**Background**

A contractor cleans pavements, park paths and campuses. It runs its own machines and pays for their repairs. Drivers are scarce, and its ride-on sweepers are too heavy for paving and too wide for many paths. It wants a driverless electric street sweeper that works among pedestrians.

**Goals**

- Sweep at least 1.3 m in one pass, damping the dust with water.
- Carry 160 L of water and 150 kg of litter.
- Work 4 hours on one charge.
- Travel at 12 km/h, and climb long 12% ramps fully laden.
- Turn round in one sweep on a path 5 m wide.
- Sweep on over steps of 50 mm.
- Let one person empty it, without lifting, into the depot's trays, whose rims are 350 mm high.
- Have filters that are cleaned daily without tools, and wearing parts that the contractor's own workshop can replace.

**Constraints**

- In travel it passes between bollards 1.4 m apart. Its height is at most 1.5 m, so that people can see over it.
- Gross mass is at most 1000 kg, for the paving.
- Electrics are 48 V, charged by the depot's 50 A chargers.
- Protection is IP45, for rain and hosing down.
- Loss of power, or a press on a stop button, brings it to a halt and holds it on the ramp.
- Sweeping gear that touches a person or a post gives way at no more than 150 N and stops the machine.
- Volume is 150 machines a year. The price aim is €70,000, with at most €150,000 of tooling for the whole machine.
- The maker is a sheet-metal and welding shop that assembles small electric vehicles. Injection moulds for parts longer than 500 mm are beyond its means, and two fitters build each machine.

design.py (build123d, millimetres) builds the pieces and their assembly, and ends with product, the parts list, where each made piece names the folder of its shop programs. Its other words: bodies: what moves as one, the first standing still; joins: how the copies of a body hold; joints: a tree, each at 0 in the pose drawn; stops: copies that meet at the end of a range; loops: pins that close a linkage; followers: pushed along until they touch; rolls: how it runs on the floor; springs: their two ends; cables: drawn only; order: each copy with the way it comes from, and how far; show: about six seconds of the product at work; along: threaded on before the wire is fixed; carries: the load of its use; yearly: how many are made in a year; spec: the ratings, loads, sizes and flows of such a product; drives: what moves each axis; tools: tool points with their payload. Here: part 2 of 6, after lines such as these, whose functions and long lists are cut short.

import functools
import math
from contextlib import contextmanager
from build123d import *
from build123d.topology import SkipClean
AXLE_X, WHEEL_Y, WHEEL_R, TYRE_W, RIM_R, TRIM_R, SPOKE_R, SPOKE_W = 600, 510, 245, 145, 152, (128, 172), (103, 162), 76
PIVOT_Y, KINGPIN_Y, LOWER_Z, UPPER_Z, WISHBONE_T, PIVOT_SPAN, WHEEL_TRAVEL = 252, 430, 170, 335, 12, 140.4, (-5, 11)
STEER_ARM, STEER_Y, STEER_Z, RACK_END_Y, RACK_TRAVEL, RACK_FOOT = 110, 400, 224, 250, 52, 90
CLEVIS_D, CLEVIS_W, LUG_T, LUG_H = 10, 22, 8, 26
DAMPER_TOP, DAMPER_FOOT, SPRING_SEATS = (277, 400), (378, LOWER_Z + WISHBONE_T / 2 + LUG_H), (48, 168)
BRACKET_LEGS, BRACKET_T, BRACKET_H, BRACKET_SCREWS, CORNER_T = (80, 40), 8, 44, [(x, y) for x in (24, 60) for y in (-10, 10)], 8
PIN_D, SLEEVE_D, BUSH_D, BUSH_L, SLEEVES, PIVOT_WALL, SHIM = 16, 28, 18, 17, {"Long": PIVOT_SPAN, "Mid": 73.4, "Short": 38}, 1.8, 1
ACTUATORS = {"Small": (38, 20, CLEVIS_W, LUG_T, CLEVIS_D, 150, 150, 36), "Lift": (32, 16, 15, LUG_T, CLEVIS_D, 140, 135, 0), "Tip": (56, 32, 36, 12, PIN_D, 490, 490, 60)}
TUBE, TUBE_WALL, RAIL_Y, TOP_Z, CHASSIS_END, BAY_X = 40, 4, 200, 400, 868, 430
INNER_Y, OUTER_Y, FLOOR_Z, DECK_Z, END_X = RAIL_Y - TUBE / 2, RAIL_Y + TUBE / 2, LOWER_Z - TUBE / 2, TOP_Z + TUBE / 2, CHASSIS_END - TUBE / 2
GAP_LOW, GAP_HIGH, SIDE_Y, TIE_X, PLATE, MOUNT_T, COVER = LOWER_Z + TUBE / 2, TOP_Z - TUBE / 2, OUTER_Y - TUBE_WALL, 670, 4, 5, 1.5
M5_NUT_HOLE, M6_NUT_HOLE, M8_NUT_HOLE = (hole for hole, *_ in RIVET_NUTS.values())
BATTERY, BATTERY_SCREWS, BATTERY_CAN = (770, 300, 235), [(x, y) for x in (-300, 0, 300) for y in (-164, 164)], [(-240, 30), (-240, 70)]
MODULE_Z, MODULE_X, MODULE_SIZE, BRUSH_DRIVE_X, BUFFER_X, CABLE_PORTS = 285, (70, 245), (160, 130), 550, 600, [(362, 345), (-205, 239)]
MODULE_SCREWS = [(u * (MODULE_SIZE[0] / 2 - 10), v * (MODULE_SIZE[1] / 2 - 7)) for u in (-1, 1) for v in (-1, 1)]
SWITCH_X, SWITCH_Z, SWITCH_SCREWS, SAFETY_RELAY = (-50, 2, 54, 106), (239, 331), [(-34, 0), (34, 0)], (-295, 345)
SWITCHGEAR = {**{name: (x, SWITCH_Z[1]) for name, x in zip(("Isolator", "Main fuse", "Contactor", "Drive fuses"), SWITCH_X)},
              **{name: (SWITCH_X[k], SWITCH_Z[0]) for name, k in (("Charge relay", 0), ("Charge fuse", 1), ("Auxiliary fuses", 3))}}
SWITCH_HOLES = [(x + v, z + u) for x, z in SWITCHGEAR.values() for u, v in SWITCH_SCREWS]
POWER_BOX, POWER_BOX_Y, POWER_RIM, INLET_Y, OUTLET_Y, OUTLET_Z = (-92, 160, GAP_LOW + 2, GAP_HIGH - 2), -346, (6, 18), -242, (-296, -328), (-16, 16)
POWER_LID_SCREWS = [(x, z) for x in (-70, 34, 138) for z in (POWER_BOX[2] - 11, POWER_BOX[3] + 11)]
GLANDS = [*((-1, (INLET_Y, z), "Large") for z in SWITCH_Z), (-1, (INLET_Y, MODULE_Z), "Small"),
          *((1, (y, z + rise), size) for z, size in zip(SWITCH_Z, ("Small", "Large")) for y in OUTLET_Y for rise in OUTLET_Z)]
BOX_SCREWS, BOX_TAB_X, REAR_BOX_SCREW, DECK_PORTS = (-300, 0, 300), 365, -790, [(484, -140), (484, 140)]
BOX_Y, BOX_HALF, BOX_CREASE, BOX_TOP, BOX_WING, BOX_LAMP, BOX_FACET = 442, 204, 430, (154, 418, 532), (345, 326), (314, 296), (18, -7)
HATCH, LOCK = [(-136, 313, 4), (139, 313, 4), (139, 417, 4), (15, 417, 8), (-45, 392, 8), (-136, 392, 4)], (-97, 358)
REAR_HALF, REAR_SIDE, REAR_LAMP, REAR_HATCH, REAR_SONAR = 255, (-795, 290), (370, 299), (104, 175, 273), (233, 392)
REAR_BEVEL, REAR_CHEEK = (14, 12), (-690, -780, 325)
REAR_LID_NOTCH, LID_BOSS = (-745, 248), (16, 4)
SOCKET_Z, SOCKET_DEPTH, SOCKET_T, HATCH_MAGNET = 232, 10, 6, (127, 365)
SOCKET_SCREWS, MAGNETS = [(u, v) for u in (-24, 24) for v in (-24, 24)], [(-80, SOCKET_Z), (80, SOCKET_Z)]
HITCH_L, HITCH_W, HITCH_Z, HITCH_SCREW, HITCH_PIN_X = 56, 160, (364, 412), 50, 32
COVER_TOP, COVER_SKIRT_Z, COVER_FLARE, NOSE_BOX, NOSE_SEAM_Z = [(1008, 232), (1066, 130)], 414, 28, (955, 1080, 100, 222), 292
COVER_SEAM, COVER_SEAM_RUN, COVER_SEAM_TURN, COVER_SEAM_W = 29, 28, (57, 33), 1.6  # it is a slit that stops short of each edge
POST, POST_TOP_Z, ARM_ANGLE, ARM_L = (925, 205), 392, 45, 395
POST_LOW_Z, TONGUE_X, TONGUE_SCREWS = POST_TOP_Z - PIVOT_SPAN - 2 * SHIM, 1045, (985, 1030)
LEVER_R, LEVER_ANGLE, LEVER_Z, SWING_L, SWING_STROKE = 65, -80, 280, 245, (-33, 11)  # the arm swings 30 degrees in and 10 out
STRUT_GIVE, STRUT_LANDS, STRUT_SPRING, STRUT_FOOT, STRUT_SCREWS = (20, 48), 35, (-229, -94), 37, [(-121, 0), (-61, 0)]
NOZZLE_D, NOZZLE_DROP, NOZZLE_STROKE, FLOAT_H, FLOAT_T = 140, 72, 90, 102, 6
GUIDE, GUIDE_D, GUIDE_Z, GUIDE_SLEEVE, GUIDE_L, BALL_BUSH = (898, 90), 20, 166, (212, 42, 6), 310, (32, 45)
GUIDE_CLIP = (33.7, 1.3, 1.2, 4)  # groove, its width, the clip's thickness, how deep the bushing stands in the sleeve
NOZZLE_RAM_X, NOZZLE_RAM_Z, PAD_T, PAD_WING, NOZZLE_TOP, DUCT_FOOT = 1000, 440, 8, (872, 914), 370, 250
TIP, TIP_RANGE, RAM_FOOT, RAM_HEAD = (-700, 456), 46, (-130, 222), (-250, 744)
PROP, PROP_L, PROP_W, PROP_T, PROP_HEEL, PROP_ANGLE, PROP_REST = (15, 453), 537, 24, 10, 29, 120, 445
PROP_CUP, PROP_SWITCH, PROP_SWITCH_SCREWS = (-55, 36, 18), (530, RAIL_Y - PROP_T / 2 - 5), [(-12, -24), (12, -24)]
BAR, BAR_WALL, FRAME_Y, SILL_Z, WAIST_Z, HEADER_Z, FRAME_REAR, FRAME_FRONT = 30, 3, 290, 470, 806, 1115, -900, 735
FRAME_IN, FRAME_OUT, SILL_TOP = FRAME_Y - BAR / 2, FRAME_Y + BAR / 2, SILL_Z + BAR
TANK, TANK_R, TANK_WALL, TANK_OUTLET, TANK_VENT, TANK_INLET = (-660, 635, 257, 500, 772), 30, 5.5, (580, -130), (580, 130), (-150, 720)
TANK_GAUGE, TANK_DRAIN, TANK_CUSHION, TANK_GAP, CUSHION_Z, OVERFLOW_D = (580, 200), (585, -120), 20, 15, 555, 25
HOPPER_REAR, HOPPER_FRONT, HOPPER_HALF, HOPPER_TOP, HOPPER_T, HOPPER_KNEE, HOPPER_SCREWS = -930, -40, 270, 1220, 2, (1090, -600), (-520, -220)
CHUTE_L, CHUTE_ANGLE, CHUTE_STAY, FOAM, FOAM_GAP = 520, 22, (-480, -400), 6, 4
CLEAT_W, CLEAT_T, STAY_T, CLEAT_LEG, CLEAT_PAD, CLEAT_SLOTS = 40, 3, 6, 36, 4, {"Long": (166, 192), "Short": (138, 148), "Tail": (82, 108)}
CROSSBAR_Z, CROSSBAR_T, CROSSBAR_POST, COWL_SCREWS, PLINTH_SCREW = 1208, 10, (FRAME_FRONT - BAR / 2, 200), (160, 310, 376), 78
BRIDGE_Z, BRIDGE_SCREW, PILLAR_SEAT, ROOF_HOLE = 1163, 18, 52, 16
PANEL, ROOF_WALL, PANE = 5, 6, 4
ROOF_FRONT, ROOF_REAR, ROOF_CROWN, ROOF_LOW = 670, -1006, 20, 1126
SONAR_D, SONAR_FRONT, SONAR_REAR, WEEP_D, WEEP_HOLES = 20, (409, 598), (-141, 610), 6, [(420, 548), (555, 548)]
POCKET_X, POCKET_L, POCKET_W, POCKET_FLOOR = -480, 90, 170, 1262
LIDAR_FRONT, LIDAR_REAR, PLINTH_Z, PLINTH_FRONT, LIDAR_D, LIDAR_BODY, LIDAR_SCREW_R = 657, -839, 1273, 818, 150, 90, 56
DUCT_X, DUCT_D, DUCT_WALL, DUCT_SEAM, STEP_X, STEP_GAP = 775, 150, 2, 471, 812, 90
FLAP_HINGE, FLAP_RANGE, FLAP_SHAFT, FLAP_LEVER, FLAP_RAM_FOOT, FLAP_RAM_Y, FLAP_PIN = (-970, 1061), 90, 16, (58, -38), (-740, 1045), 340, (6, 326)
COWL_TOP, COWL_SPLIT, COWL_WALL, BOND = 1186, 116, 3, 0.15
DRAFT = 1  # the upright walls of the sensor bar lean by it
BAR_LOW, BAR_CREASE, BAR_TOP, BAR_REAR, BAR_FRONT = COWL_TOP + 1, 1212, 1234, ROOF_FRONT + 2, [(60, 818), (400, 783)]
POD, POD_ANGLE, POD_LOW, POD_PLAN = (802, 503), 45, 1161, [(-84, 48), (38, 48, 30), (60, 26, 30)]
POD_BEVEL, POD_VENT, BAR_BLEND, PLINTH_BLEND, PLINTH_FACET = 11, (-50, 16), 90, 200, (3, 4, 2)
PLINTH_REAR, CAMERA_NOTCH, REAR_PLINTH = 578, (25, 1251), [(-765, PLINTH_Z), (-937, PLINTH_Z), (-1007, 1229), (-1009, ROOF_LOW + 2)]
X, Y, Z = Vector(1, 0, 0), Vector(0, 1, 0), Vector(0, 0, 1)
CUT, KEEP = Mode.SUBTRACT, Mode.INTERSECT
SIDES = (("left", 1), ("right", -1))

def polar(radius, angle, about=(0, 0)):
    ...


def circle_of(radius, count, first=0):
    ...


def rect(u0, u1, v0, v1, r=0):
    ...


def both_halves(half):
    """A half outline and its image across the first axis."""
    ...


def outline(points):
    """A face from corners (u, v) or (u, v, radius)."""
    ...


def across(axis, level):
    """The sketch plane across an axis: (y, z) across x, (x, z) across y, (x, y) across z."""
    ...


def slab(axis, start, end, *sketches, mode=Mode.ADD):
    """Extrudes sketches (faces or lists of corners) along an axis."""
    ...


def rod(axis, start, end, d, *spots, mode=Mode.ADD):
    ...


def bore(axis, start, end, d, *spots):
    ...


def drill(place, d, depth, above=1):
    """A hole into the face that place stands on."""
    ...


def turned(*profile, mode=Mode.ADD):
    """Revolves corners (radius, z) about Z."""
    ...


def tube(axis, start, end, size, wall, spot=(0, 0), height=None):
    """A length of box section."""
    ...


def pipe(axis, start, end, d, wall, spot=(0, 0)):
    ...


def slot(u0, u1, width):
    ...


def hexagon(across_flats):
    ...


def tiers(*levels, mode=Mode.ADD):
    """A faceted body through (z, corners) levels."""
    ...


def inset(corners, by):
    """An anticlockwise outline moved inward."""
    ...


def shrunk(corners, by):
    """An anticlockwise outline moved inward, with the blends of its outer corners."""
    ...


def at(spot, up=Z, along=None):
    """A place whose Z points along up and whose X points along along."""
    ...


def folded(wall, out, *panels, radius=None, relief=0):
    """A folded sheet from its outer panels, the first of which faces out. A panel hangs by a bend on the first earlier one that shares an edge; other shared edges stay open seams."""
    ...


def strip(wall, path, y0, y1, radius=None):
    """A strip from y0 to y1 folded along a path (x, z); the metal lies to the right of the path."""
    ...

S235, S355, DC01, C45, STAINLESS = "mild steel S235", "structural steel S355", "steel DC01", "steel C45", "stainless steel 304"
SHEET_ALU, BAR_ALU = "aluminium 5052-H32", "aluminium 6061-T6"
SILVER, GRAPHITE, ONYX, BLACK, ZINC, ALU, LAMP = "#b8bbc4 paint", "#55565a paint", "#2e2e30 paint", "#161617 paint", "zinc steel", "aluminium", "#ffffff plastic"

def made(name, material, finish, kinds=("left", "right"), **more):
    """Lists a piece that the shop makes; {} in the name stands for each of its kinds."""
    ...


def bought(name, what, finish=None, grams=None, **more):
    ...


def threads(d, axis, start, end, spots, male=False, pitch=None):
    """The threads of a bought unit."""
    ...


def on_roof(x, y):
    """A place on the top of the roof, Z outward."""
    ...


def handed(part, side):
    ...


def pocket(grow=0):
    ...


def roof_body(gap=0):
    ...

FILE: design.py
@made("Flap lever", S355, BLACK)
def make_flap_lever():  # its neck is hollowed for the actuator's fork
    eye = FLAP_LEVER[0]
    with BuildPart() as lever:
        slab("y", -LUG_T / 2, LUG_T / 2, [(-13, -13, 12.5), (24, -11.5), (eye - 18, -16, 20), (eye + 12, -16, 14), (eye + 12, 12, 11), (eye - 6, 12, 10), (eye - 22, 0, 8), (8, 13, 14), (-13, 13, 12)])
        bore("y", -LUG_T, LUG_T, FLAP_SHAFT + 0.3)
        bore("y", -LUG_T, LUG_T, CLEVIS_D + 0.1, (eye, 0))
    return lever.part


@bought("Flap pin", "ISO2338 6x28")
def make_flap_pin():
    with BuildPart() as dowel:
        rod("z", 0, SLEEVE_D, FLAP_PIN[0])
    return dowel.part


@made("Flap lug", S235, BLACK)
def make_flap_lug():
    (x, z), top, face = FLAP_RAM_FOOT, HEADER_Z - BAR, FLAP_RAM_Y + LUG_T / 2
    path = [(FRAME_IN, top), (face, top), (face, z - 20)]
    with BuildPart() as lug:
        folded(LUG_T, Z, *([(x - 16, *a), (x + 44, *a), (x + 44, *b), (x - 16, *b)] for a, b in zip(path, path[1:])))
        bore("y", face - LUG_T, face, CLEVIS_D + 0.1, FLAP_RAM_FOOT)
    return lug.part


# ---------------------------------------------------------------- pieces: roof furniture
def under_roof(*stations):
    """Corners (x, z) that lie inside the roof's wall."""
    return [(x, on_roof(x, 0).position.Z - 4) for x in stations]


def lean(z):
    """The draft of the sensor bar's walls at a height."""
    return (z - BAR_LOW) * math.tan(math.radians(DRAFT))


def on_bar(x, way, y, z):
    """A place on a wall of the sensor bar that rises from x and faces along way."""
    return at((x - way * lean(z), y, z), (way, 0, lean(BAR_LOW + 1)), Y)


def ring_lead(x):
    return x + math.copysign(LIDAR_D / 2 - 4, x), 0


def lidar_opening(x):
    bore("z", PLINTH_Z - 12, PLINTH_Z, LIDAR_D - 12, (x, 0))
    slab("z", PLINTH_Z - 5, PLINTH_Z, Pos(x, 0) * slot(*sorted((0, ring_lead(x)[0] - x)), 4.5), mode=CUT)


def on_rear_plinth(face, share, y):
    a, b = (Vector(x, y, z) for x, z in REAR_PLINTH[face:face + 2])
    return at(a + (b - a) * share, Y.cross(b - a), Y)


STOP_BUTTON, SERVICE_PORT, REAR_CAMERA = on_rear_plinth(1, 0.5, -36), on_rear_plinth(1, 0.5, 40), on_rear_plinth(2, 0.6, 0)
BAR_SCREW_Z = CROSSBAR_Z + CROSSBAR_T / 2
FRONT_CAMERA = on_bar(PLINTH_FRONT, 1, 0, (BAR_LOW + CAMERA_NOTCH[1]) / 2 + 2)
BAR_SCREWS = {name: [on_bar(BAR_REAR, -1, side * y, BAR_SCREW_Z) for y in COWL_SCREWS] for name, side in SIDES}
PLINTH_SCREWS = [on_bar(PLINTH_FRONT, 1, side * PLINTH_SCREW, BAR_SCREW_Z) for _, side in SIDES]


def plinth_form(profile, section, less):
    """A solid from its side and end outlines, less a wall."""
    with BuildPart() as form:
        slab("y", -150, 150, shrunk(profile, less))
        slab("x", -1100, 900, inset([*section, *((-y, z) for y, z in reversed(section))], less), mode=KEEP)
    return form.part


def rear_plinth_form(less=0):
    foot = REAR_PLINTH[-1]
    return plinth_form([(-700, PLINTH_Z), *REAR_PLINTH[1:], (foot[0], 1100), (-700, 1100)], [(131, 1090), (83, PLINTH_Z + 10)], less)


@made("Rear plinth", "ASA", ONYX)
def make_rear_plinth():
    front, low = REAR_PLINTH[0][0], REAR_PLINTH[-1][1]
    with BuildPart() as plinth:
        add(rear_plinth_form())
        add(rear_plinth_form(COWL_WALL), mode=CUT)
        slab("y", -150, 150, [(front, PLINTH_Z + 5), (-1020, PLINTH_Z + 5), (-1020, low), (-985, low), *under_roof(*range(-985, front + 1, 20))], mode=KEEP)
        add(roof_body(BOND), mode=CUT)
        lidar_opening(LIDAR_REAR)
        for place in (STOP_BUTTON, SERVICE_PORT, REAR_CAMERA):
            drill(place, 22.3, 6)
    return max(plinth.solids(), key=lambda solid: solid.volume)


def front_plinth_form(less=0):
    half, low, (ahead, aside, up) = COWL_SPLIT - 1, BAR_LOW - 30, PLINTH_FACET
    profile = [(500, low), (PLINTH_FRONT - lean(low), low), (PLINTH_FRONT - lean(1258), 1258), (768, PLINTH_Z, PLINTH_BLEND), (500, PLINTH_Z)]
    with BuildPart() as form:
        add(plinth_form(profile, [(half - lean(low), low), (half - lean(1226), 1226), (97, PLINTH_Z + 6)], less))
        for _, side in SIDES:  # a facet on each front corner
            split(bisect_by=Plane((PLINTH_FRONT, side * half, BAR_CREASE), z_dir=(ahead, side * aside, up)).offset(-less), keep=Keep.BOTTOM)
    return form.part


@made("Front plinth", "ASA", ONYX)
def make_front_plinth():
    foot, seat, (half, top) = under_roof(PLINTH_REAR, 605, 635, ROOF_FRONT), CROSSBAR_Z + CROSSBAR_T + 0.3, CAMERA_NOTCH
    edge = [*foot, (ROOF_FRONT + 2, seat), (PLINTH_FRONT - 42, seat), (PLINTH_FRONT - 39, BAR_LOW), (PLINTH_FRONT + 5, BAR_LOW)]
    with BuildPart() as plinth:
        add(front_plinth_form())
        add(front_plinth_form(COWL_WALL), mode=CUT)
        slab("y", -150, 150, [*edge, (PLINTH_FRONT + 5, PLINTH_Z + 5), (PLINTH_REAR, PLINTH_Z + 5)], mode=KEEP)
        add(roof_body(BOND), mode=CUT)
        lidar_opening(LIDAR_FRONT)
        slab("x", PLINTH_FRONT - 8, PLINTH_FRONT, [(-half - lean(top), BAR_LOW), (half + lean(top), BAR_LOW), (half, top, 3), (-half, top, 3)], mode=CUT)
        for place in PLINTH_SCREWS:
            drill(place, 5.5, COWL_WALL + 1)
    return max(plinth.solids(), key=lambda solid: solid.volume)


def in_pod(along, aside, *radius):
    return *tuple(Vector(*POD) + Vector(along, aside).rotate(Axis.Z, POD_ANGLE))[:2], *radius


def bar_cover_form(less=0):
    """One half of the sensor bar with its pod, less a wall."""
    back, low, crease = BAR_REAR - 30, BAR_LOW - 12, BAR_CREASE
    section = lambda front: shrunk([(back, low), (front - lean(low), low), (front - lean(crease), crease), (front - 46, BAR_TOP - 3, BAR_BLEND), (back, BAR_TOP - 3)], less)
    arm = [(-71, -POD_PLAN[0][1]), *both_halves(POD_PLAN[1:])[::-1], (-225, POD_PLAN[0][1])]
    plan, bevel = [(back, 245), (712, 245), (752, 325), (784, 372), *(in_pod(*p) for p in arm)], 9 / (BAR_TOP - crease)
    with BuildPart() as form:
        loft([across("y", y) * outline(section(front)) for y, front in BAR_FRONT], ruled=True)
        tiers((low, shrunk(plan, less + lean(low))), (crease - less / 5, shrunk(plan, less + lean(crease))), (BAR_TOP - less, shrunk(plan, lean(crease) + bevel * (BAR_TOP - crease - less) + 1.08 * less)))
        slab("y", 0, 600, [(BAR_REAR + less + lean(z), z) for z in (BAR_TOP + 5, low)] + [(900, low), (900, BAR_TOP + 5)], mode=KEEP)
    return form.part


@made("Bar cover {}", "ASA", "#242426 paint")
def make_bar_cover(side):
    with BuildPart() as cover:
        add(bar_cover_form())
        add(bar_cover_form(COWL_WALL), mode=CUT)
        slab("x", 600, 900, [(COWL_SPLIT - lean(z), z) for z in (BAR_TOP + 5, BAR_LOW)] + [(600, BAR_LOW), (600, BAR_TOP + 5)], mode=KEEP)
        for place in BAR_SCREWS["left"]:
            drill(place, 5.5, COWL_WALL + 1)
    return handed(cover.part, side)


def pod_floor_form(less=0):
    """The pod's lower shell, upside down, less a wall."""
    plan, depth = both_halves(POD_PLAN)[::-1], BAR_LOW - POD_LOW
    with BuildPart() as form:
        tiers((0, shrunk(plan, 1.08 * less)), (depth - less, shrunk(plan, POD_BEVEL * (1 - less / depth) + 1.08 * less)))
    return form.part


POD_VENTS = [at((POD_VENT[0], side * (POD_PLAN[0][1] - POD_BEVEL / 2), (BAR_LOW - POD_LOW) / 2), (0, side * (BAR_LOW - POD_LOW), POD_BEVEL)) for _, side in SIDES]


@made("Pod floor", "ASA", "#1e1e20 paint")
def make_pod_floor():
    with BuildPart() as floor:
        add(pod_floor_form())
        add(pod_floor_form(COWL_WALL), mode=CUT)
        bore("z", 1, BAR_LOW - POD_LOW, 30.1)
        for place in POD_VENTS:
            drill(place, 8, COWL_WALL + 1)
    return floor.part


@bought("Pod vent", "membrane vent plug for an 8 mm hole, IP67", "#77787c plastic", 1)
def make_pod_vent():
    with BuildPart() as vent:
        turned((0, -5), (3.95, -5), (3.95, 0), (POD_VENT[1] / 2, 0), (POD_VENT[1] / 2, 3, 2.5), (0, 3))
    return vent.part


@bought("Roof sleeve", "spacer sleeve 9 x 6 for M6 with a 22 flange", "blackened steel", 4)
def make_roof_sleeve():
    with BuildPart() as sleeve:
        turned((3.2, -ROOF_WALL - 0.15), (4.45, -ROOF_WALL - 0.15), (4.45, 0), (11, 0), (11, 1), (3.2, 1))
    return sleeve.part


@bought("Roof bush", "EPDM sponge ring 16 x 9 x 5", "black rubber", 0.2, material="foam")
def make_roof_bush():  # it centres the roof, and lets it grow by 2.5 each way in the sun
    with BuildPart() as ring:
        pipe("z", -5.5, -0.5, ROOF_HOLE - 0.1, 3.5)
    return ring.part


@bought("Fisheye", "fisheye camera 12 V, IP67, M30 body", "#77787c plastic", 70, threads=threads(30, "z", 0, -14, [(0, 0)], male=True))
def make_fisheye():
    with BuildPart() as camera:
        turned((0, 0), (19, 0), (19, 20, 18.9), (0, 20))
        rod("z", -30, 0, 30)
    return camera.part


LIDAR_SCREWS = circle_of(LIDAR_SCREW_R, 4, 45)
PILLARS = {"Short": PLINTH_Z - CROSSBAR_Z - CROSSBAR_T, "Long": PLINTH_Z - BRIDGE_Z - CROSSBAR_T}
for kind, length in PILLARS.items():
    bought(f"{kind} pillar", f"hexagon steel pillar M4 x {length}, male and female", ZINC, round(0.43 * length),
           threads=[*threads(4, "z", 0, 7, [(0, 0)], male=True), *threads(4, "z", -length, 12 - length, [(0, 0)])])


def make_pillar(kind):
    with BuildPart() as pillar:
        slab("z", -PILLARS[kind], 0, hexagon(8))
        rod("z", 0, 7, 4)
        bore("z", -PILLARS[kind], 12 - PILLARS[kind], 4)
    return pillar.part


@bought("Lidar", "hemispherical lidar 24 V 13 W with Ethernet, IP67", "#5c5d62 paint", 900, threads=threads(4, "z", 0, 9, LIDAR_SCREWS))
def make_lidar():
    with BuildPart() as lidar:
        turned((0, -32), (LIDAR_BODY / 2, -32), (LIDAR_BODY / 2, 0), (LIDAR_D / 2 - 8, 0), (LIDAR_D / 2 - 8, 12), (38, 36, 70), (0, 36))
        bore("z", 0, 9, 4, *LIDAR_SCREWS)
    return lidar.part


@bought("Status ring", "LED status ring with sealing lip, blue, 24 V 2 W", "#1f7fd0 plastic", 40)
def make_status_ring():
    with BuildPart() as ring:
        turned((LIDAR_D / 2 - 6, 0), (LIDAR_D / 2, 0), (LIDAR_D / 2, 12, 3), (LIDAR_D / 2 - 7.7, 12), (LIDAR_D / 2 - 7.7, 11), (LIDAR_D / 2 - 6, 9))
    return ring.part


@bought("Front camera", "stereo camera 12 V, IP67", "#101012 plastic", 160)
def make_front_camera():
    face = [(-29, -34), (29, -34), (39, 34), (-39, 34)]
    with BuildPart() as camera:
        slab("z", -30, 0, rect(0.3 - CAMERA_NOTCH[0], CAMERA_NOTCH[0] - 0.3, -29, 29, 3))
        tiers((0, face), (8, inset(face, 4)))
        slab("z", 6, 8, [(-22, -14, 2), (22, -14, 2), (27, 24, 2), (-27, 24, 2)], mode=CUT)
    return camera.part


PANEL_THREAD = threads(22, "z", 0, -14, [(0, 0)], male=True)


@bought("Rear camera", "wide-angle camera 12 V, IP67", "#101012 plastic", 60, threads=PANEL_THREAD)
def make_rear_camera():
    with BuildPart() as camera:
        rod("z", -14, 0, 22)
        slab("z", 0, 20, rect(-17, 17, -17, 17, 4))
        rod("z", 20, 26, 22)
    return camera.part


@bought("Stop button", "emergency stop button 22 mm, two NC contacts, 24 V 6 A, IP67", "#d81818 plastic", 60, threads=PANEL_THREAD)
def make_stop_button():
    with BuildPart() as button:
        turned((0, -30), (11, -30), (11, 0), (15, 0), (15, 4), (8, 4), (8, 8), (19, 8), (19, 17, 5), (0, 19))
    return button.part


@bought("Service port", "capped Ethernet socket 22 mm, IP67", "#58585c plastic", 30, threads=PANEL_THREAD)
def make_service_port():
    with BuildPart() as port:
        turned((0, -25), (11, -25), (11, 0), (20, 0), (19, 4), (0, 4))
    return port.part


POCKET_RIM, POCKET_DRAFT = 1335, 2
FILLER = at((POCKET_X, -POCKET_W / 2 - 1 + POCKET_DRAFT * (1 - 17 / (POCKET_RIM - POCKET_FLOOR)), POCKET_FLOOR + 17), (0, POCKET_RIM - POCKET_FLOOR, POCKET_DRAFT), X)


def pocket_form(wall):
    with BuildPart() as form:
        tiers((POCKET_FLOOR - wall, pocket(1 + wall - POCKET_DRAFT * (1 + wall / (POCKET_RIM - POCKET_FLOOR)))), (POCKET_RIM, pocket(1 + wall)))
    return form.part


@made("Filler pocket", "ASA", "#161617 plastic")
def make_filler_pocket():
    with BuildPart() as cup:
        add(pocket_form(COWL_WALL))
        add(pocket_form(0), mode=CUT)
        add(roof_body(), mode=CUT)
        drill(FILLER, 21.1, COWL_WALL + 1)
    return min(cup.solids(), key=lambda solid: solid.center().Z)


@bought("Tank fitting", "spin-weld hose fitting, 12 mm barb", "#e8e8e0 plastic", 8, material="HDPE")
@bought("Dip tube", "spin-weld hose fitting, 12 mm barb, with suction tube and strainer", "#e8e8e0 plastic", 35, material="HDPE")
@bought("Filler coupling", "bulkhead hose coupling G1/2 with non-return valve", "brass", 70, threads=threads(21, "z", 0, -12, [(0, 0)], male=True))
def make_water_fitting(reach=12):
    with BuildPart() as fitting:
        slab("z", 0, 7, hexagon(27))
        rod("z", -12, 0, 21)  # G1/2
        rod("z", -reach, 26, 13)
        bore("z", -reach, 26, 9)
    return fitting.part


@bought("Overflow", "spin-weld open elbow, 25 mm barb", "#e8e8e0 plastic", 20, material="HDPE")
def make_overflow():  # it vents the tank, and spills on the road what the tap gives at under 0.1 bar
    r = OVERFLOW_D / 2
    with BuildPart() as elbow:
        turned((0, -8), (r - 0.05, -8), (r - 0.05, 0), (r + 5, 0), (r + 5, 5), (r + 1.5, 5), (r + 1.5, 41, 5), (0, 41))
        rod("x", 0, 36, OVERFLOW_D, (0, 25))
        bore("z", -8, 37, OVERFLOW_D - 4)
        bore("x", 0, 36, OVERFLOW_D - 5, (0, 25))
    return elbow.part


@bought("Level sensor", "capacitive level probe 24 V, 0 to 10 V, in a spin-weld boss", "#e8e8e0 plastic", 60, material="HDPE")
@bought("Drain", "spin-weld tank drain with screw cap", "#e8e8e0 plastic", 12, material="HDPE")
def make_tank_boss(reach=5):
    with BuildPart() as boss:
        slab("z", 0, 7, hexagon(27))
        rod("z", -TANK_WALL, 22, 21)
        rod("z", -reach, 0, 10)
    return boss.part


PANEL_NUTS = {"Panel": ("M22 x 1.5", 22, 27, 12), "Fisheye": ("M30 x 1.5", 30, 36, 12), "Filler": ("G1/2", 21, 26, 12), "Gland": ("M20 x 1.5", 20, 24, 8)}
for kind, (thread, d, _, grams) in PANEL_NUTS.items():
    bought(f"{kind} nut", f"thin back nut {thread}", "brass", grams, threads=threads(d, "z", 0, 5, [(0, 0)]))


def make_back_nut(kind):
    _, d, width, _ = PANEL_NUTS[kind]
    with BuildPart() as nut:
        slab("z", 0, 5, hexagon(width))
        bore("z", 0, 5, d)
    return nut.part


@bought("Pod pad", "FOOT 20x13")
def make_pod_pad():
    with BuildPart() as pad:
        rod("z", CROSSBAR_Z + CROSSBAR_T + COWL_WALL - BAR_TOP, 0, 20)
    return pad.part


# ---------------------------------------------------------------- pieces: chassis frame, welded from box section and plate
@made("Lower rail", S235, BLACK)
def make_lower_rail():
    with BuildPart() as rail:
        tube("x", -CHASSIS_END, CHASSIS_END, TUBE, TUBE_WALL)
        bore("z", -TUBE / 2, 0, M6_NUT_HOLE, *((x, 0) for x in BOX_SCREWS))
        bore("y", 0, TUBE / 2, 9, *((end * AXLE_X + way * (PIVOT_SPAN / 2 + x), z) for end in (-1, 1) for way in (-1, 1) for x, z in BRACKET_SCREWS))  # room for the brackets' screws
    return rail.part


@made("Upper rail", S235, BLACK)
def make_upper_rail():
    with BuildPart() as rail:
        tube("x", 2 - CHASSIS_END, CHASSIS_END, TUBE, TUBE_WALL)
        bore("z", 0, TUBE / 2, M6_NUT_HOLE, (REAR_BOX_SCREW, 0))
        bore("y", -TUBE / 2, TUBE / 2, M6_NUT_HOLE, (-BOX_TAB_X, 0), (BOX_TAB_X, 0))
        bore("z", 0, TUBE / 2, 16, (BUFFER_X, 0))
    return rail.part


@made("Chassis post", S235, BLACK)
def make_chassis_post():
    with BuildPart() as post:
        tube("z", 0, GAP_HIGH - GAP_LOW, TUBE, TUBE_WALL)
    return post.part


# axis, screw hole, access hole, the side of the access hole, half the spacing
MEMBER_HOLES = {"Cross": (), "Rack": ("z", 9, 15, -1, RACK_FOOT), "Hitch": ("x", 11, 18, 1, HITCH_SCREW)}


@made("{} member", S235, BLACK, MEMBER_HOLES)
def make_member(kind):
    with BuildPart() as member:
        tube("y", -INNER_Y, INNER_Y, TUBE, TUBE_WALL)
        if MEMBER_HOLES[kind]:
            axis, d, access, way, half = MEMBER_HOLES[kind]
            for size, end in ((d, -way * TUBE), (access, way * TUBE)):
                bore(axis, 0, end, size, *((0, y) if axis == "z" else (y, 0) for y in (-half, half)))
    return member.part


@made("Outrigger", S235, BLACK)
def make_outrigger():
    with BuildPart() as outrigger:
        tube("y", 0, FRAME_Y + TUBE / 2 - OUTER_Y, TUBE, TUBE_WALL)
    return outrigger.part


@made("Battery tray", S235, BLACK)
def make_battery_tray():
    with BuildPart() as tray:
        slab("z", 0, PLATE, rect(TUBE / 2 - BAY_X, BAY_X - TUBE / 2, -INNER_Y, INNER_Y, 6))
        bore("z", 0, PLATE, 9, *BATTERY_SCREWS)
        bore("z", 0, PLATE, 160, *((x, 0) for x in (-240, 0, 240)))
    return tray.part


def module_screws(x):
    return [(x + u, MODULE_Z + v) for u, v in MODULE_SCREWS]


@made("Side plate {}", S235, BLACK)
def make_side_plate(side):
    switches = [*SWITCH_HOLES, *((SAFETY_RELAY[0] + u, SAFETY_RELAY[1] + v) for u, v in SWITCH_SCREWS)]
    with BuildPart() as plate:
        slab("y", -MOUNT_T / 2, MOUNT_T / 2, rect(30 - BAY_X, BAY_X - 30, GAP_LOW, GAP_HIGH, 4))
        bore("y", -MOUNT_T, MOUNT_T, 5, *module_screws(MODULE_X[1]), *(module_screws(MODULE_X[0]) if side > 0 else switches))
        bore("y", -MOUNT_T, MOUNT_T, 44, *CABLE_PORTS)
        if side > 0:
            slab("y", -MOUNT_T, MOUNT_T, rect(-360, -250, GAP_LOW + 35, GAP_HIGH - 35, 20), mode=CUT)
    return plate.part

@made("Front deck", S235, BLACK)
def make_front_deck():
    with BuildPart() as deck:
        slab("z", 0, MOUNT_T, rect(BAY_X - 10, CHASSIS_END, TUBE_WALL - OUTER_Y, OUTER_Y - TUBE_WALL, 6))
        bore("z", 0, MOUNT_T, DUCT_D + 0.3, (DUCT_X, 0))
        bore("z", 0, MOUNT_T, M8_NUT_HOLE, (BUFFER_X, RAIL_Y), (BUFFER_X, -RAIL_Y))
        bore("z", 0, MOUNT_T, 5, *((BRUSH_DRIVE_X + u, v) for u, v in MODULE_SCREWS), *((PROP_SWITCH[0] + u, PROP_SWITCH[1] + v) for u, v in PROP_SWITCH_SCREWS))
        bore("z", 0, MOUNT_T, 60, *DECK_PORTS)
    return deck.part


@made("Socket plate", S235, BLACK)
def make_socket_plate():
    with BuildPart() as plate:
        slab("x", 0, SOCKET_T, rect(-120, 120, GAP_LOW, GAP_HIGH, 4))
        bore("x", 0, SOCKET_T, 50.6, (0, SOCKET_Z))
        bore("x", 0, SOCKET_T, 5, *MAGNETS, *((u, SOCKET_Z + v) for u, v in SOCKET_SCREWS))
        bore("x", 0, SOCKET_T, 20, (0, REAR_LAMP[1]))
    return plate.part


@made("Corner plate", S235, BLACK)
def make_corner_plate():
    wide, web, band = PIVOT_SPAN / 2 + BRACKET_LEGS[0], 50, BRACKET_H / 2
    half = [(wide, LOWER_Z - band, 3), (wide, LOWER_Z + band, 3), (web, LOWER_Z + band, 12), (web, UPPER_Z - band, 12), (wide, UPPER_Z - band, 3), (wide, DECK_Z - 4, 3)]
    with BuildPart() as plate:
        slab("y", 0, CORNER_T, half + [(-x, z, r) for x, z, r in reversed(half)])
        bore("y", 0, CORNER_T, 8, *((way * (PIVOT_SPAN / 2 + x), level + z) for way in (-1, 1) for x, z in BRACKET_SCREWS for level in (LOWER_Z, UPPER_Z)))
    return plate.part


# base width, height of the eye, thickness, hole, radius about the eye
LUGS = {"Foot": (30, LUG_H, LUG_T, CLEVIS_D + 0.1, 13), "Wishbone": (32, LUG_H, LUG_T, 12.2, 15), "Prop": (60, PROP[1] - DECK_Z, MOUNT_T, CLEVIS_D + 0.3, 13),
        "Ram": (40, RAM_FOOT[1] - GAP_LOW, ACTUATORS["Tip"][3], PIN_D + 0.1, 19),
        "Inner hinge": (60, TIP[1] - TOP_Z + 14, LUG_T, 12.2, 18), "Outer hinge": (60, TIP[1] - DECK_Z + TUBE_WALL, LUG_T, 12.2, 18)}


@made("{} lug", S235, BLACK, LUGS)
def make_lug(kind):
    base, height, thick, hole, radius = LUGS[kind]
    with BuildPart() as lug:
        slab("y", -thick / 2, thick / 2, [(-base / 2, 0), (base / 2, 0), (radius, height + radius, radius * 0.9), (-radius, height + radius, radius * 0.9)])
        bore("y", -thick, thick, hole, (0, height))
    return lug.part


@made("Damper lug", S235, BLACK)
def make_damper_lug():
    (y, z), root = DAMPER_TOP, OUTER_Y + CORNER_T
    with BuildPart() as lug:
        slab("x", -LUG_T / 2, LUG_T / 2, [(root, z - 46), (y + 15, z - 9, 13), (y + 15, z + 15, 13), (root, z + 15)])
        bore("x", -LUG_T, LUG_T, 12.2, DAMPER_TOP)
    return lug.part


@made("Body prop", S355, BLACK)
def make_body_prop():
    """With the body fully tipped it is swung up and over, 30 degrees past upright, where its weight keeps its heel on the stop and its tip in the sill's cup."""
    half, foot = PROP_W / 2, DECK_Z + MOUNT_T - PROP[1]
    rest = [(PROP_REST - 22, -half, 6), (PROP_REST - 8, foot, 3), (PROP_REST + 8, foot, 3), (PROP_REST + 22, -half, 6)]
    with BuildPart() as prop:
        slab("y", -PROP_T / 2, PROP_T / 2, [(-PROP_HEEL, -half, 1), *rest, (PROP_L - 40, -half), (PROP_L, -8, 7), (PROP_L, 8, 7), (PROP_L - 40, half), (-PROP_HEEL, half, 8)])
        bore("y", -PROP_T, PROP_T, CLEVIS_D + 0.1)
    return prop.part


@made("Prop stop", S355, BLACK)
def make_prop_stop():
    """It stands just ahead of the lugs, under the stowed prop."""
    face = lambda z: ((PROP_W / 2 + z * math.cos(math.radians(PROP_ANGLE))) / math.sin(math.radians(PROP_ANGLE)), z)
    top, low = -PROP_W / 2 - 1, DECK_Z - PROP[1]
    with BuildPart() as stop:
        slab("y", -PROP_T / 2, PROP_T / 2, [face(low), (66, low), (52, top, 4), face(top)])
    return stop.part


@made("Prop cup", S235, BLACK)
def make_prop_cup():
    """It lies under the sill beside a post, 10 over the raised prop's tip."""
    _, length, depth = PROP_CUP
    seat = [corner[:2] for corner in rect(-length / 2, length / 2, -BAR / 2, BAR / 2)]
    rim = inset(seat, -10)
    lips = [[(*seat[k - 1], 0), (*seat[k], 0), (*rim[k], -depth), (*rim[k - 1], -depth)] for k in range(4)]
    with BuildPart() as cup:
        folded(CLEAT_T, Z, [(*p, 0) for p in seat], *lips, relief=2)
    return cup.part


@bought("Prop switch", "inductive safety switch 24 V, two channels, 8 mm range, IP67", "#e0c020 plastic", 70)
def make_prop_switch():  # unless it sees the stowed prop, neither ram can lower the body
    with BuildPart() as switch:
        slab("z", 0, 5, rect(-20, 20, -31, 0, 3))
        slab("z", 0, 40, rect(-20, 20, -17, 0, 3))
        bore("z", 0, 5, 5.5, *PROP_SWITCH_SCREWS)
    return switch.part


LEVER_EYE = polar(LEVER_R, LEVER_ANGLE, POST)
SWING_FOOT = (LEVER_EYE[0] - SWING_L, LEVER_EYE[1])


@made("Strut shelf", S235, BLACK)
def make_strut_shelf():
    x, y = SWING_FOOT
    with BuildPart() as shelf:
        slab("z", -LUG_T / 2, LUG_T / 2, [(AXLE_X - 48, OUTER_Y), (AXLE_X - 48, y - 18, 8), (AXLE_X + 48, y - 18, 8), (AXLE_X + 48, OUTER_Y)])
        bore("z", -LUG_T, LUG_T, 9, *((x + u, y) for u, _ in STRUT_SCREWS))
    return shelf.part


@made("{} swing plate", S235, BLACK, ("Upper", "Lower"))
def make_swing_plate(level):
    tongue, (x, y) = NOSE_BOX[2] - COVER, POST
    with BuildPart() as plate:
        slab("z", 0, LUG_T, both_halves([(CHASSIS_END, y + 22, 3), (x + 22, y + 22, 20), (x + 22, tongue, 6), (TONGUE_X, tongue, 3)]))
        bore("z", 0, LUG_T, 12.2, (x, y), (x, -y))
        for side in (1, -1):
            bore("y", side * tongue, side * (tongue - 12), 5, *((u, LUG_T / 2) for u in TONGUE_SCREWS))
        bore("z", 0, LUG_T, GUIDE_SLEEVE[1] + 0.3 if level == "Lower" else BALL_BUSH[0] + 2, GUIDE, (GUIDE[0], -GUIDE[1]))
        slab("z", 0, LUG_T, rect(NOZZLE_RAM_X - 24, NOZZLE_RAM_X + 24, -28, 60, 12), mode=CUT)
    return plate.part


@made("Nozzle lug", S235, BLACK)
def make_nozzle_lug():
    x, z, foot = NOZZLE_RAM_X, NOZZLE_RAM_Z, POST_TOP_Z + LUG_T
    with BuildPart() as lug:
        slab("y", -LUG_T / 2, LUG_T / 2, [(x - 62, foot), (x - 24, foot), (x - 20, z - 13), (x + 13, z - 13, 12), (x + 13, z + 13, 12), (x - 44, z + 13, 12)])
        bore("y", -LUG_T, LUG_T, CLEVIS_D + 0.1, (x, z))
    return lug.part


@made("Guide sleeve", S355, BLACK)
def make_guide_sleeve():
    (length, d, wall), (seat, depth), (groove, width, _, sunk) = GUIDE_SLEEVE, BALL_BUSH, GUIDE_CLIP
    with BuildPart() as sleeve:
        pipe("z", 0, length, d, wall)
        for start in (0, length - depth - sunk):
            bore("z", start, start + depth + sunk, seat)
        for start in (sunk - width, length - sunk):
            bore("z", start, start + width, groove)
        chamfer([edge for edge in sleeve.edges().filter_by(GeomType.CIRCLE) if abs(2 * edge.radius - seat) < 0.01 and not 1 < edge.arc_center.Z < length - 1], 0.5)
    return sleeve.part


@bought("Ball bush", "linear ball bushing LME20UU, 20 x 32 x 45, 1370 N static, stainless, sealed at both ends", "stainless steel", 100)
def make_ball_bush():
    with BuildPart() as bushing:
        pipe("z", -BALL_BUSH[1], 0, BALL_BUSH[0] - 0.03, (BALL_BUSH[0] - GUIDE_D - 0.07) / 2)
    return bushing.part


@bought("Guide circlip", "DIN 472 circlip 32 x 1.2, stainless", "stainless steel", 3)
def make_guide_circlip():  # its lugs are left out
    groove, _, thick, _ = GUIDE_CLIP
    with BuildPart() as clip:
        pipe("z", 0, thick, groove - 0.1, 3.1)
        slab("z", 0, thick, rect(0, 20, -5, 5), mode=CUT)
    return clip.part


@made("Lower duct", STAINLESS, "#8e9097 paint")
def make_lower_duct():
    with BuildPart() as duct:
        pipe("z", DUCT_FOOT, DUCT_SEAM - 2 * FOAM_GAP, DUCT_D, DUCT_WALL)
    return duct.part


@bought("Duct seal", "EPDM sponge edge seal, 12 high, as a ring for 150 tube", "black rubber", 40, material="foam")
def make_duct_seal():
    outer, inner = DUCT_D / 2, DUCT_D / 2 - DUCT_WALL
    with BuildPart() as seal:
        turned((inner - 4, 0), (outer, 0), (outer, -5), (outer + 5, -5), (outer + 5, 2 * FOAM, 1), (inner - 4, 2 * FOAM, 1))
    return seal.part


@bought("Duct wiper", "rubber wiper ring for a 140 tube sliding in a 150 tube", "black rubber", 45, material="rubber NBR")
def make_duct_wiper():
    outer, lip = DUCT_D / 2, NOZZLE_D / 2 + 0.05
    with BuildPart() as wiper:
        turned((lip, -7), (outer + 4, -3), (outer + 4, 8), (outer, 8), (outer, 0), (lip + 2, 0))
    return wiper.part


GROMMETS = {"Deck": (60, MOUNT_T, 1.5), "Lamp": (20, SOCKET_T, 1), "Hood": (12, HOPPER_T, 0.8)}  # hole, wall, lip


@bought("Deck grommet", "open rubber grommet for a 60 hole in 5 mm plate", "black rubber", 12, material="rubber EPDM")
@bought("Lamp grommet", "open rubber grommet for a 20 hole in 6 mm plate", "black rubber", 2.5, material="rubber EPDM")
@bought("Hood grommet", "sealing grommet for a 12 hole in 2 mm sheet", "black rubber", 1, material="rubber EPDM")
def make_grommet(kind):
    hole, wall, lip = GROMMETS[kind]
    r = hole / 2
    with BuildPart() as grommet:
        turned((r - 3, -2), (r + lip / 2, -2), (r + lip, 0), (r, 0), (r, wall), (r + 3, wall), (r + 3, wall + 2), (r - 3, wall + 2))
    return grommet.part


@bought("Buffer", "rubber buffer 40 x 45 with M8 stud", "black rubber", 90, threads=threads(8, "z", 0, -20, [(0, 0)], male=True))
def make_buffer():
    with BuildPart() as buffer:
        turned((0, -20), (4, -20), (4, 0), (20, 0), (17, SILL_Z - DECK_Z - MOUNT_T, 3), (0, SILL_Z - DECK_Z - MOUNT_T))
    return buffer.part


# ---------------------------------------------------------------- pieces: chassis covers
@made("Side box {}", DC01, GRAPHITE)
def make_side_box(side):
    low, (top_x, top_y, top_z), (wing_x, wing_y) = FLOOR_Z - COVER, BOX_TOP, BOX_WING
    upright = lambda a, b: [(*a, low), (*b, low), (*b, BOX_CREASE), (*a, BOX_CREASE)]
    (x, y), (x_top, y_top) = ((u + BOX_FACET[0], v + BOX_FACET[1]) for u, v in ((BOX_HALF, BOX_Y), (top_x, top_y)))
    plan = [(BOX_HALF, BOX_Y), (x, y), (wing_x, wing_y), (wing_x, OUTER_Y + 2)]
    facets = [[(s * BOX_HALF, BOX_Y, BOX_CREASE), (s * x, y, BOX_CREASE), (s * x_top, y_top, top_z), (s * top_x, top_y, top_z)] for s in (1, -1)]
    gussets = [[(s * x, y, BOX_CREASE), (s * wing_x, wing_y, BOX_CREASE), (s * x_top, y_top, top_z)] for s in (1, -1)]
    walls = [upright((s * a[0], a[1]), (s * b[0], b[1])) for s in (1, -1) for a, b in zip(plan, plan[1:])]
    slant = [(-BOX_HALF, BOX_Y, BOX_CREASE), (BOX_HALF, BOX_Y, BOX_CREASE), (top_x, top_y, top_z), (-top_x, top_y, top_z)]
    floor = [(s * u, v, low) for s in (1, -1) for u, v in [*plan, (wing_x - 2, INNER_Y + 4)][::s]]
    with BuildPart() as box:
        folded(COVER, Y, upright((-BOX_HALF, BOX_Y), (BOX_HALF, BOX_Y)), slant, *facets, *walls, *gussets, floor, relief=2)
        slab("y", BOX_Y - 2, BOX_Y, [(x, z, r + 1) for (x, z), (*_, r) in zip(inset(HATCH, -1), HATCH)], Pos(0, BOX_LAMP[1]) * slot(16 - BOX_HALF, BOX_HALF - 16, 1.6), mode=CUT)
        bore("y", BOX_Y - 2, BOX_Y, 8, (0, BOX_LAMP[1]))
        bore("z", low, FLOOR_Z, 7, *((x, RAIL_Y) for x in BOX_SCREWS))
        bore("z", low, FLOOR_Z, 20, *((x, BOX_Y - 40) for x in (-top_x, 0, top_x)))  # what runs off the flank drains here
    return handed(box.part, side)


@made("Box tab", S235, GRAPHITE)
def make_box_tab():
    reach = BOX_TAB_X - BOX_WING[0]
    with BuildPart() as tab:
        strip(CLEAT_T, [(reach + 12, 0), (0, 0), (0, 36)], -15, 15)
        bore("z", 0, CLEAT_T, 7, (reach, 0))
    return tab.part


@made("Hatch", DC01, GRAPHITE)
def make_hatch():
    with BuildPart() as hatch:
        slab("y", -COVER / 2, COVER / 2, HATCH)
        bore("y", -COVER, COVER, 6.6, LOCK)
    return hatch.part


@made("Hatch frame", S235, GRAPHITE)
def make_hatch_frame():
    opening, half = [(min(max(x, LOCK[0] + 20), HATCH_MAGNET[0] - 14), z, 4) for x, z in inset(HATCH, 8)], SOCKET_T / 2
    with BuildPart() as frame:
        slab("y", -half, half, [(*p, 4) for p in inset(HATCH, -10)])
        slab("y", -half, half, opening, mode=CUT)
        bore("y", -half, half, 6, LOCK)
        bore("y", -half, half, 12.1, HATCH_MAGNET)
    return frame.part


@bought("Lock", "key-operated captive panel lock, M6 spindle", "chrome", 25, threads=threads(6, "z", 0, -10, [(0, 0)], male=True))
def make_lock():
    with BuildPart() as lock:
        turned((0, -10), (3, -10), (3, 0), (15, 0), (13, 5), (10, 5), (10, 4), (0, 4))
        slab("z", 1, 5, rect(-1.5, 1.5, -7, 7), mode=CUT)
    return lock.part


@bought("Side lamp", "LED strip lamp 314 mm, white, 24 V 4 W", LAMP, 60)
@bought("Rear lamp", "LED strip lamp 370 mm, white, 24 V 5 W", LAMP, 70)
def make_strip_lamp(length):
    with BuildPart() as lamp:
        slab("z", 0, 4, rect(-length / 2, length / 2, -6, 6, 3))
    return lamp.part


@made("Rear box", DC01, GRAPHITE)
def make_rear_box():
    x, crease, (half, low, high), (front, step_x, step_z) = -CHASSIS_END - COVER, DECK_Z + COVER, REAR_HATCH, REAR_CHEEK
    plan, top = both_halves([(front, REAR_SIDE[1]), REAR_SIDE, (x, REAR_HALF)]), crease + REAR_BEVEL[0]
    rim = both_halves([(front, REAR_SIDE[1] - REAR_BEVEL[1]), *inset(plan, REAR_BEVEL[1])[1:3]])
    upright = lambda a, b: [(*a, FLOOR_Z), (*b, FLOOR_Z), (*b, crease), (*a, crease)]
    cheeks = [[(u, s * REAR_SIDE[1], z) for u, z in ((REAR_SIDE[0], FLOOR_Z), (step_x, FLOOR_Z), (step_x, step_z), (front, step_z), (front, crease), (REAR_SIDE[0], crease))] for s in (1, -1)]
    bevels = [[(*plan[k], crease), (*plan[k + 1], crease), (*rim[k + 1], top), (*rim[k], top)] for k in range(5)]
    lid = [(u, v, top) for u, v in [*rim, *both_halves([(front, -REAR_LID_NOTCH[1]), (REAR_LID_NOTCH[0], -REAR_LID_NOTCH[1])])]]
    with BuildPart() as box:
        folded(COVER, -X, *(upright(plan[k], plan[k + 1]) for k in (2, 1, 3)), *cheeks, *(bevels[k] for k in (2, 1, 3, 0, 4)), lid)
        slab("x", x, x + COVER, rect(-half - 1, half + 1, low - 1, high + 1, 5), mode=CUT)
        bore("x", x, x + COVER, SONAR_D, REAR_SONAR, (-REAR_SONAR[0], REAR_SONAR[1]))
        bore("x", x, x + COVER, 11, (HITCH_SCREW, TOP_Z), (-HITCH_SCREW, TOP_Z), (0, REAR_LAMP[1]))
        bore("z", DECK_Z, top, 7, (REAR_BOX_SCREW, RAIL_Y), (REAR_BOX_SCREW, -RAIL_Y))
    return box.part


@made("Lid boss", S235, GRAPHITE)
def make_lid_boss():
    with BuildPart() as boss:
        pipe("z", 0, REAR_BEVEL[0], *LID_BOSS)
    return boss.part


@bought("Pot magnet", "pot magnet 16 x 10 with M5 stud, 40 N", ZINC, 15, threads=threads(5, "z", 0, -8, [(0, 0)], male=True))
def make_pot_magnet():
    with BuildPart() as magnet:
        turned((0, -8), (2.5, -8), (2.5, 0), (8, 0), (8, SOCKET_DEPTH), (0, SOCKET_DEPTH))
    return magnet.part


@made("Charge hatch", DC01, GRAPHITE)
def make_charge_hatch():
    """A push on its upper edge tilts it off its magnets."""
    half, low, high = REAR_HATCH
    with BuildPart() as hatch:
        slab("x", -COVER, 0, rect(-half, half, low, high, 4))
    return hatch.part


HITCH_PLAN = [(0, HITCH_W / 2), (22 - HITCH_L, HITCH_W / 2), (-HITCH_L, HITCH_W / 2 - 34)]


@made("Hitch", BAR_ALU, "#4a4b4f paint")
def make_hitch():
    low, high = HITCH_Z
    with BuildPart() as hitch:
        slab("z", low, high, both_halves(HITCH_PLAN))
        bore("x", 0, -26, 10, (HITCH_SCREW, TOP_Z), (-HITCH_SCREW, TOP_Z))
        bore("z", low, high, 12, (-HITCH_PIN_X, 0))
    return hitch.part


HITCH_PIN = [(0, -25), (5, -25), (6, -24), (6, -4), (4.7, -3), (4.7, 0), (12, 0), (12, 28), (10, 30), (0, 30)]


@made("Hitch pin", C45, ZINC)
def make_hitch_pin():
    with BuildPart() as pin:
        turned(*HITCH_PIN)
        bore("y", -12, 12, 6.5, (0, 18))
    return pin.part


@made("Front cover", DC01, "#5d5e63 paint")
def make_front_cover():
    top = both_halves([(DUCT_X, COVER_TOP[0][1]), *COVER_TOP])
    skirt = [(max(x, DUCT_X), y) for x, y in inset(top[::-1], -COVER_FLARE)[::-1]]
    facets = [[(*a, DUCT_SEAM), (*b, DUCT_SEAM), (*d, COVER_SKIRT_Z), (*c, COVER_SKIRT_Z)] for a, b, c, d in zip(top, top[1:], skirt, skirt[1:])]
    (x0, y0), (x1, y1), (turn, drop) = *COVER_TOP, COVER_SEAM_TURN

    def on_facet(start, along, out):
        """X along the facet's upper edge, Y down its slope, at the seam."""
        down = out.normalized() * COVER_FLARE - Z * (DUCT_SEAM - COVER_SKIRT_Z)
        return at((*start, DUCT_SEAM), along.cross(down), along) * Pos(0, COVER_SEAM)

    seams = [on_facet((x1, 0), Y, X) * slot(3 - y1, y1 - 3, COVER_SEAM_W)]
    for side in (1, -1):
        corner = on_facet((x1, side * y1), Vector(x0 - x1, side * (y0 - y1)), Vector(y0 - y1, side * (x1 - x0))) * Pos(COVER_SEAM_RUN, 0)
        seams += [corner * slot(3 - COVER_SEAM_RUN, 0, COVER_SEAM_W), corner * Rot(0, 0, turn) * slot(0, drop, COVER_SEAM_W)]
    with BuildPart() as cover:
        folded(COVER, Z, [(*p, DUCT_SEAM) for p in top], *facets, relief=2)
        bore("z", DUCT_SEAM - 2, DUCT_SEAM, DUCT_D + 12, (DUCT_X, 0))
        for seam in seams:
            extrude(seam, amount=2, both=True, mode=CUT)
    return cover.part


@made("{} nose box", DC01, "#5d5e63 paint", ("Upper", "Lower"))
def make_nose_box(level):
    back, front, half, bottom = NOSE_BOX
    low, high, screw_z = (NOSE_SEAM_Z + 1, COVER_SKIRT_Z + 12, POST_TOP_Z) if level == "Upper" else (bottom, NOSE_SEAM_Z - 1, POST_LOW_Z - LUG_T)
    crest = [(COVER_TOP[1][0] - 10, DUCT_SEAM - COVER), (back, DUCT_SEAM - COVER)] if level == "Upper" else [(back, high)]
    corner = front - 16
    upright = lambda a, b: [(*a, low), (*b, low), (*b, high), (*a, high)]
    cheeks = [[(x, s * half, z) for x, z in [(back, low), (corner, low), (corner, high), *crest]] for s in (1, -1)]
    with BuildPart() as box:
        folded(COVER, X, upright((front, 16 - half), (front, half - 16)), *(upright((front, s * (half - 16)), (corner, s * half)) for s in (1, -1)), *cheeks)
        bore("y", -half, half, 5.8, *((x, screw_z + LUG_T / 2) for x in TONGUE_SCREWS))
    return box.part


# ---------------------------------------------------------------- pieces: power electrics
POWER_SEAL_Y = POWER_BOX_Y - MOUNT_T
POWER_LID_Y = POWER_SEAL_Y - FOAM_GAP - CLEAT_T


def power_box_plan(ends, edges=None, r=0):
    x0, x1, z0, z1 = POWER_BOX
    edges = ends if edges is None else edges
    return rect(x0 - ends, x1 + ends, z0 - edges, z1 + edges, r)


@made("Power box", DC01, BLACK)
def make_power_box():
    """It keeps all the switchgear dry, to IP65. Its corners are welded tight, and the screws of the units seal their holes with threadlocker."""
    plan = [corner[:2] for corner in power_box_plan(0)]
    walls = [[(x, y, z) for (x, z), y in ((a, -SIDE_Y), (b, -SIDE_Y), (b, POWER_BOX_Y), (a, POWER_BOX_Y))] for a, b in zip(plan, plan[1:] + plan[:1])]
    with BuildPart() as box:
        folded(COVER, Y, [(x, -SIDE_Y, z) for x, z in plan], *walls)
        bore("y", -SIDE_Y - COVER, -SIDE_Y, 5.5, *SWITCH_HOLES)
        for way, spot, _ in GLANDS:
            bore("x", POWER_BOX[way > 0] - way * COVER, POWER_BOX[way > 0], 20.3, spot)
    return box.part


@made("Power box rim", S235, BLACK)
def make_power_box_rim():
    with BuildPart() as rim:
        slab("y", POWER_SEAL_Y, POWER_BOX_Y, power_box_plan(*POWER_RIM, 6))
        slab("y", POWER_SEAL_Y, POWER_BOX_Y, power_box_plan(-4, r=3), mode=CUT)
        bore("y", POWER_SEAL_Y, POWER_BOX_Y, 5, *POWER_LID_SCREWS)
    return rim.part


@made("Power box seal", "foam", "black rubber")
def make_power_box_seal():
    with BuildPart() as seal:
        slab("y", POWER_SEAL_Y - FOAM, POWER_SEAL_Y, power_box_plan(5, r=8))
        slab("y", POWER_SEAL_Y - FOAM, POWER_SEAL_Y, power_box_plan(-4, r=3), mode=CUT)
    return seal.part


@made("Power box lid", SHEET_ALU, ALU)
def make_power_box_lid():
    with BuildPart() as lid:
        slab("y", POWER_LID_Y, POWER_LID_Y + CLEAT_T, power_box_plan(*POWER_RIM, 6))
        bore("y", POWER_LID_Y, POWER_LID_Y + CLEAT_T, 5.5, *POWER_LID_SCREWS)
        bore("y", POWER_LID_Y, POWER_LID_Y + CLEAT_T, 22.3, SWITCHGEAR["Isolator"])
    return lid.part


@bought("Isolator handle", "door-coupled switch handle for a 6 square spindle, lockable, IP66", "#b02018 plastic", 50, threads=PANEL_THREAD)
def make_isolator_handle():  # it stands behind the right hatch
    with BuildPart() as handle:
        turned((0, -14), (11, -14), (11, 0), (22, 0), (22, 6, 2), (0, 6))
        slab("z", 6, 24, rect(-20, 20, -5, 5, 3))
        slab("z", -14, -3, rect(-3.1, 3.1, -3.1, 3.1), mode=CUT)
    return handle.part


GLAND_BORES = {"Large": (10, 14), "Small": (5, 8)}
for kind, (least, most) in GLAND_BORES.items():
    bought(f"{kind} gland", f"cable gland M20 x 1.5 for {least} to {most}, with sealing ring, IP68", "black plastic", 12, threads=threads(20, "z", 0, -8, [(0, 0)], male=True))


def make_gland(kind):  # its insert is drawn open
    with BuildPart() as gland:
        slab("z", 0, 4, hexagon(24))
        turned((0, -8), (10, -8), (10, 6), (12, 6), (12, 24, 4), (0, 24))
        bore("z", -8, 24, GLAND_BORES[kind][1])
    return gland.part


@bought("Battery", "LiFePO4 pack 51.2 V 215 Ah, 11 kWh, IP67, with sealed touch-proof plugs, management board on CAN, protection, thermistors and lifting eyes", "#30343a paint", 100000, threads=threads(8, "z", 0, 16, BATTERY_SCREWS))
def make_battery():
    length, width, height = BATTERY
    with BuildPart() as battery:
        slab("z", 0, height, rect(-length / 2, length / 2, -width / 2, width / 2, 10))
        slab("z", 0, 20, rect(-length / 2 + 50, length / 2 - 50, -INNER_Y + 4, INNER_Y - 4, 6))
        slab("z", height - 14, height, rect(-length / 2 - 4, length / 2 + 4, -width / 2 - 4, width / 2 + 4, 14))
        rod("z", height, height + 16, 26, (-45, -100), (15, -100), (-45, 100))
        rod("z", height, height + 12, 16, *BATTERY_CAN)
        for x in (50 - length / 2, length / 2 - 50):
            slab("x", x - 3, x + 3, rect(-18, 18, height - 12, height + 32, 12))
            bore("x", x - 3, x + 3, 20, (0, height + 15))
        bore("z", 0, 16, 8, *BATTERY_SCREWS)
    return battery.part


@bought("Traction inverter", "dual brushless inverter 48 V, 2 x 100 A peak in the phases, 80 A from the supply, CAN, safe torque off, two brake outputs with a supply of their own, IP67", ALU, 1800)
@bought("Brush inverter", "dual brushless inverter 48 V, 2 x 15 A peak, CAN, IP67", ALU, 1200)
@bought("Converter", "DC converter 48 to 24 V 40 A with fused outputs, IP67", ALU, 1700)
def make_module():
    u, v = MODULE_SIZE[0] / 2, MODULE_SIZE[1] / 2
    with BuildPart() as module:
        slab("z", 0, 5, rect(-u, u, -v, v, 5))
        slab("z", 5, 42, rect(-u, u, 14 - v, v - 14, 5))
        slab("z", 42, 54, *(rect(-u + 8, u - 46, y - 1.5, y + 1.5) for y in range(-42, 43, 12)), *(rect(u - 36, u - 10, y - 13, y + 13, 3) for y in (-32, 0, 32)))
        bore("z", 0, 5, 5.5, *MODULE_SCREWS)
    return module.part


@bought("Isolator", "battery isolator switch 60 V 300 A, with extension spindle", "#b02018 plastic", 300)
@bought("Main fuse", "fuse holder with 300 A 80 V fuse", "black plastic", 150)
@bought("Drive fuses", "covered four-way bolt-down fuse block 80 V: 100 A, 100 A, 50 A, 40 A", "black plastic", 150)
@bought("Auxiliary fuses", "covered four-way blade fuse block 80 V, ways apart: 30 A, 20 A, 20 A, 15 A", "black plastic", 120)
@bought("Contactor", "sealed contactor 48 V 400 A with precharge and mirror contact, 24 V coil with suppressor", "#d8d8d0 plastic", 550)
@bought("Safety relay", "safety relay 24 V with two inputs of two channels, cross-fault and feedback monitoring, three paths of 10 A, IP67", "#e0c020 plastic", 220)
@bought("Charge relay", "sealed contactor 60 V 100 A, closed by the charger's pilot", "#d8d8d0 plastic", 300)
@bought("Charge fuse", "fuse holder with 63 A 80 V fuse", "black plastic", 90)
def make_switchgear(kind):
    with BuildPart() as unit:
        slab("z", 0, 5, rect(-42, 42, -24, 24, 8))
        if "fuse" in kind or kind == "Safety relay":
            slab("z", 5, 32, rect(-26, 26, -20, 20, 4))
        else:
            rod("z", 5, 50, 46)
            if kind == "Isolator":
                slab("z", 50, -POWER_LID_Y - SIDE_Y - COVER - 5, rect(-3, 3, -3, 3))
            else:
                rod("z", 50, 58, 12, (-12, 0), (12, 0))
        bore("z", 0, 5, 5.5, *SWITCH_SCREWS)
    return unit.part


@bought("Charge socket", "keyed charging socket 60 V 50 A, touch-proof female contacts, pilot, CAN pair and two plug-present contacts, IP67", "#e07818 plastic", 180)
def make_charge_socket():
    with BuildPart() as socket:
        slab("z", -SOCKET_T - 4, -SOCKET_T, rect(-32, 32, -32, 32, 6))
        bore("z", -SOCKET_T - 4, -SOCKET_T, 5.5, *SOCKET_SCREWS)
        turned((0, -45), (22, -45), (22, -SOCKET_T), (25, -SOCKET_T), (25, 0), (0, 0))
        bore("z", -22, 0, 41)
        rod("z", -24, -2, 36)
        bore("z", -30, 0, 6.5, (-9, 0), (9, 0))
        bore("z", -20, 0, 3, (0, 11))
    return socket.part


# ---------------------------------------------------------------- pieces: pivots and actuators
def sleeve_length(kind):
    return SLEEVES[kind] - 2.4


@made("{} sleeve", S355, BLACK, SLEEVES)
def make_sleeve(kind):
    half = sleeve_length(kind) / 2
    with BuildPart() as sleeve:
        pipe("z", -half, half, SLEEVE_D, (SLEEVE_D - BUSH_D) / 2)
        chamfer([edge for edge in sleeve.edges().filter_by(GeomType.CIRCLE) if edge.radius < SLEEVE_D / 2 - 1], 0.5)
    return sleeve.part


@made("{} pivot tube", "alloy steel 42CrMo4", "chrome", ("Long", "Short"))
def make_pivot_tube(kind):
    """Its bolt is tightened to 60 N m, which loads its ends with 400 MPa."""
    with BuildPart() as spacer:
        pipe("z", 0, SLEEVES[kind], PIN_D, PIVOT_WALL)
        chamfer([edge for edge in spacer.edges().filter_by(GeomType.CIRCLE) if edge.radius > PIN_D / 2 - 1], 0.3)
    return spacer.part


@bought("Shim", "hardened shim washer 12 x 24, from a set of 0.2 to 2", "steel", 2.6)
def make_shim():  # each is picked to fill its welded fork
    with BuildPart() as shim:
        pipe("z", 0, SHIM, 24, 5.9)
    return shim.part
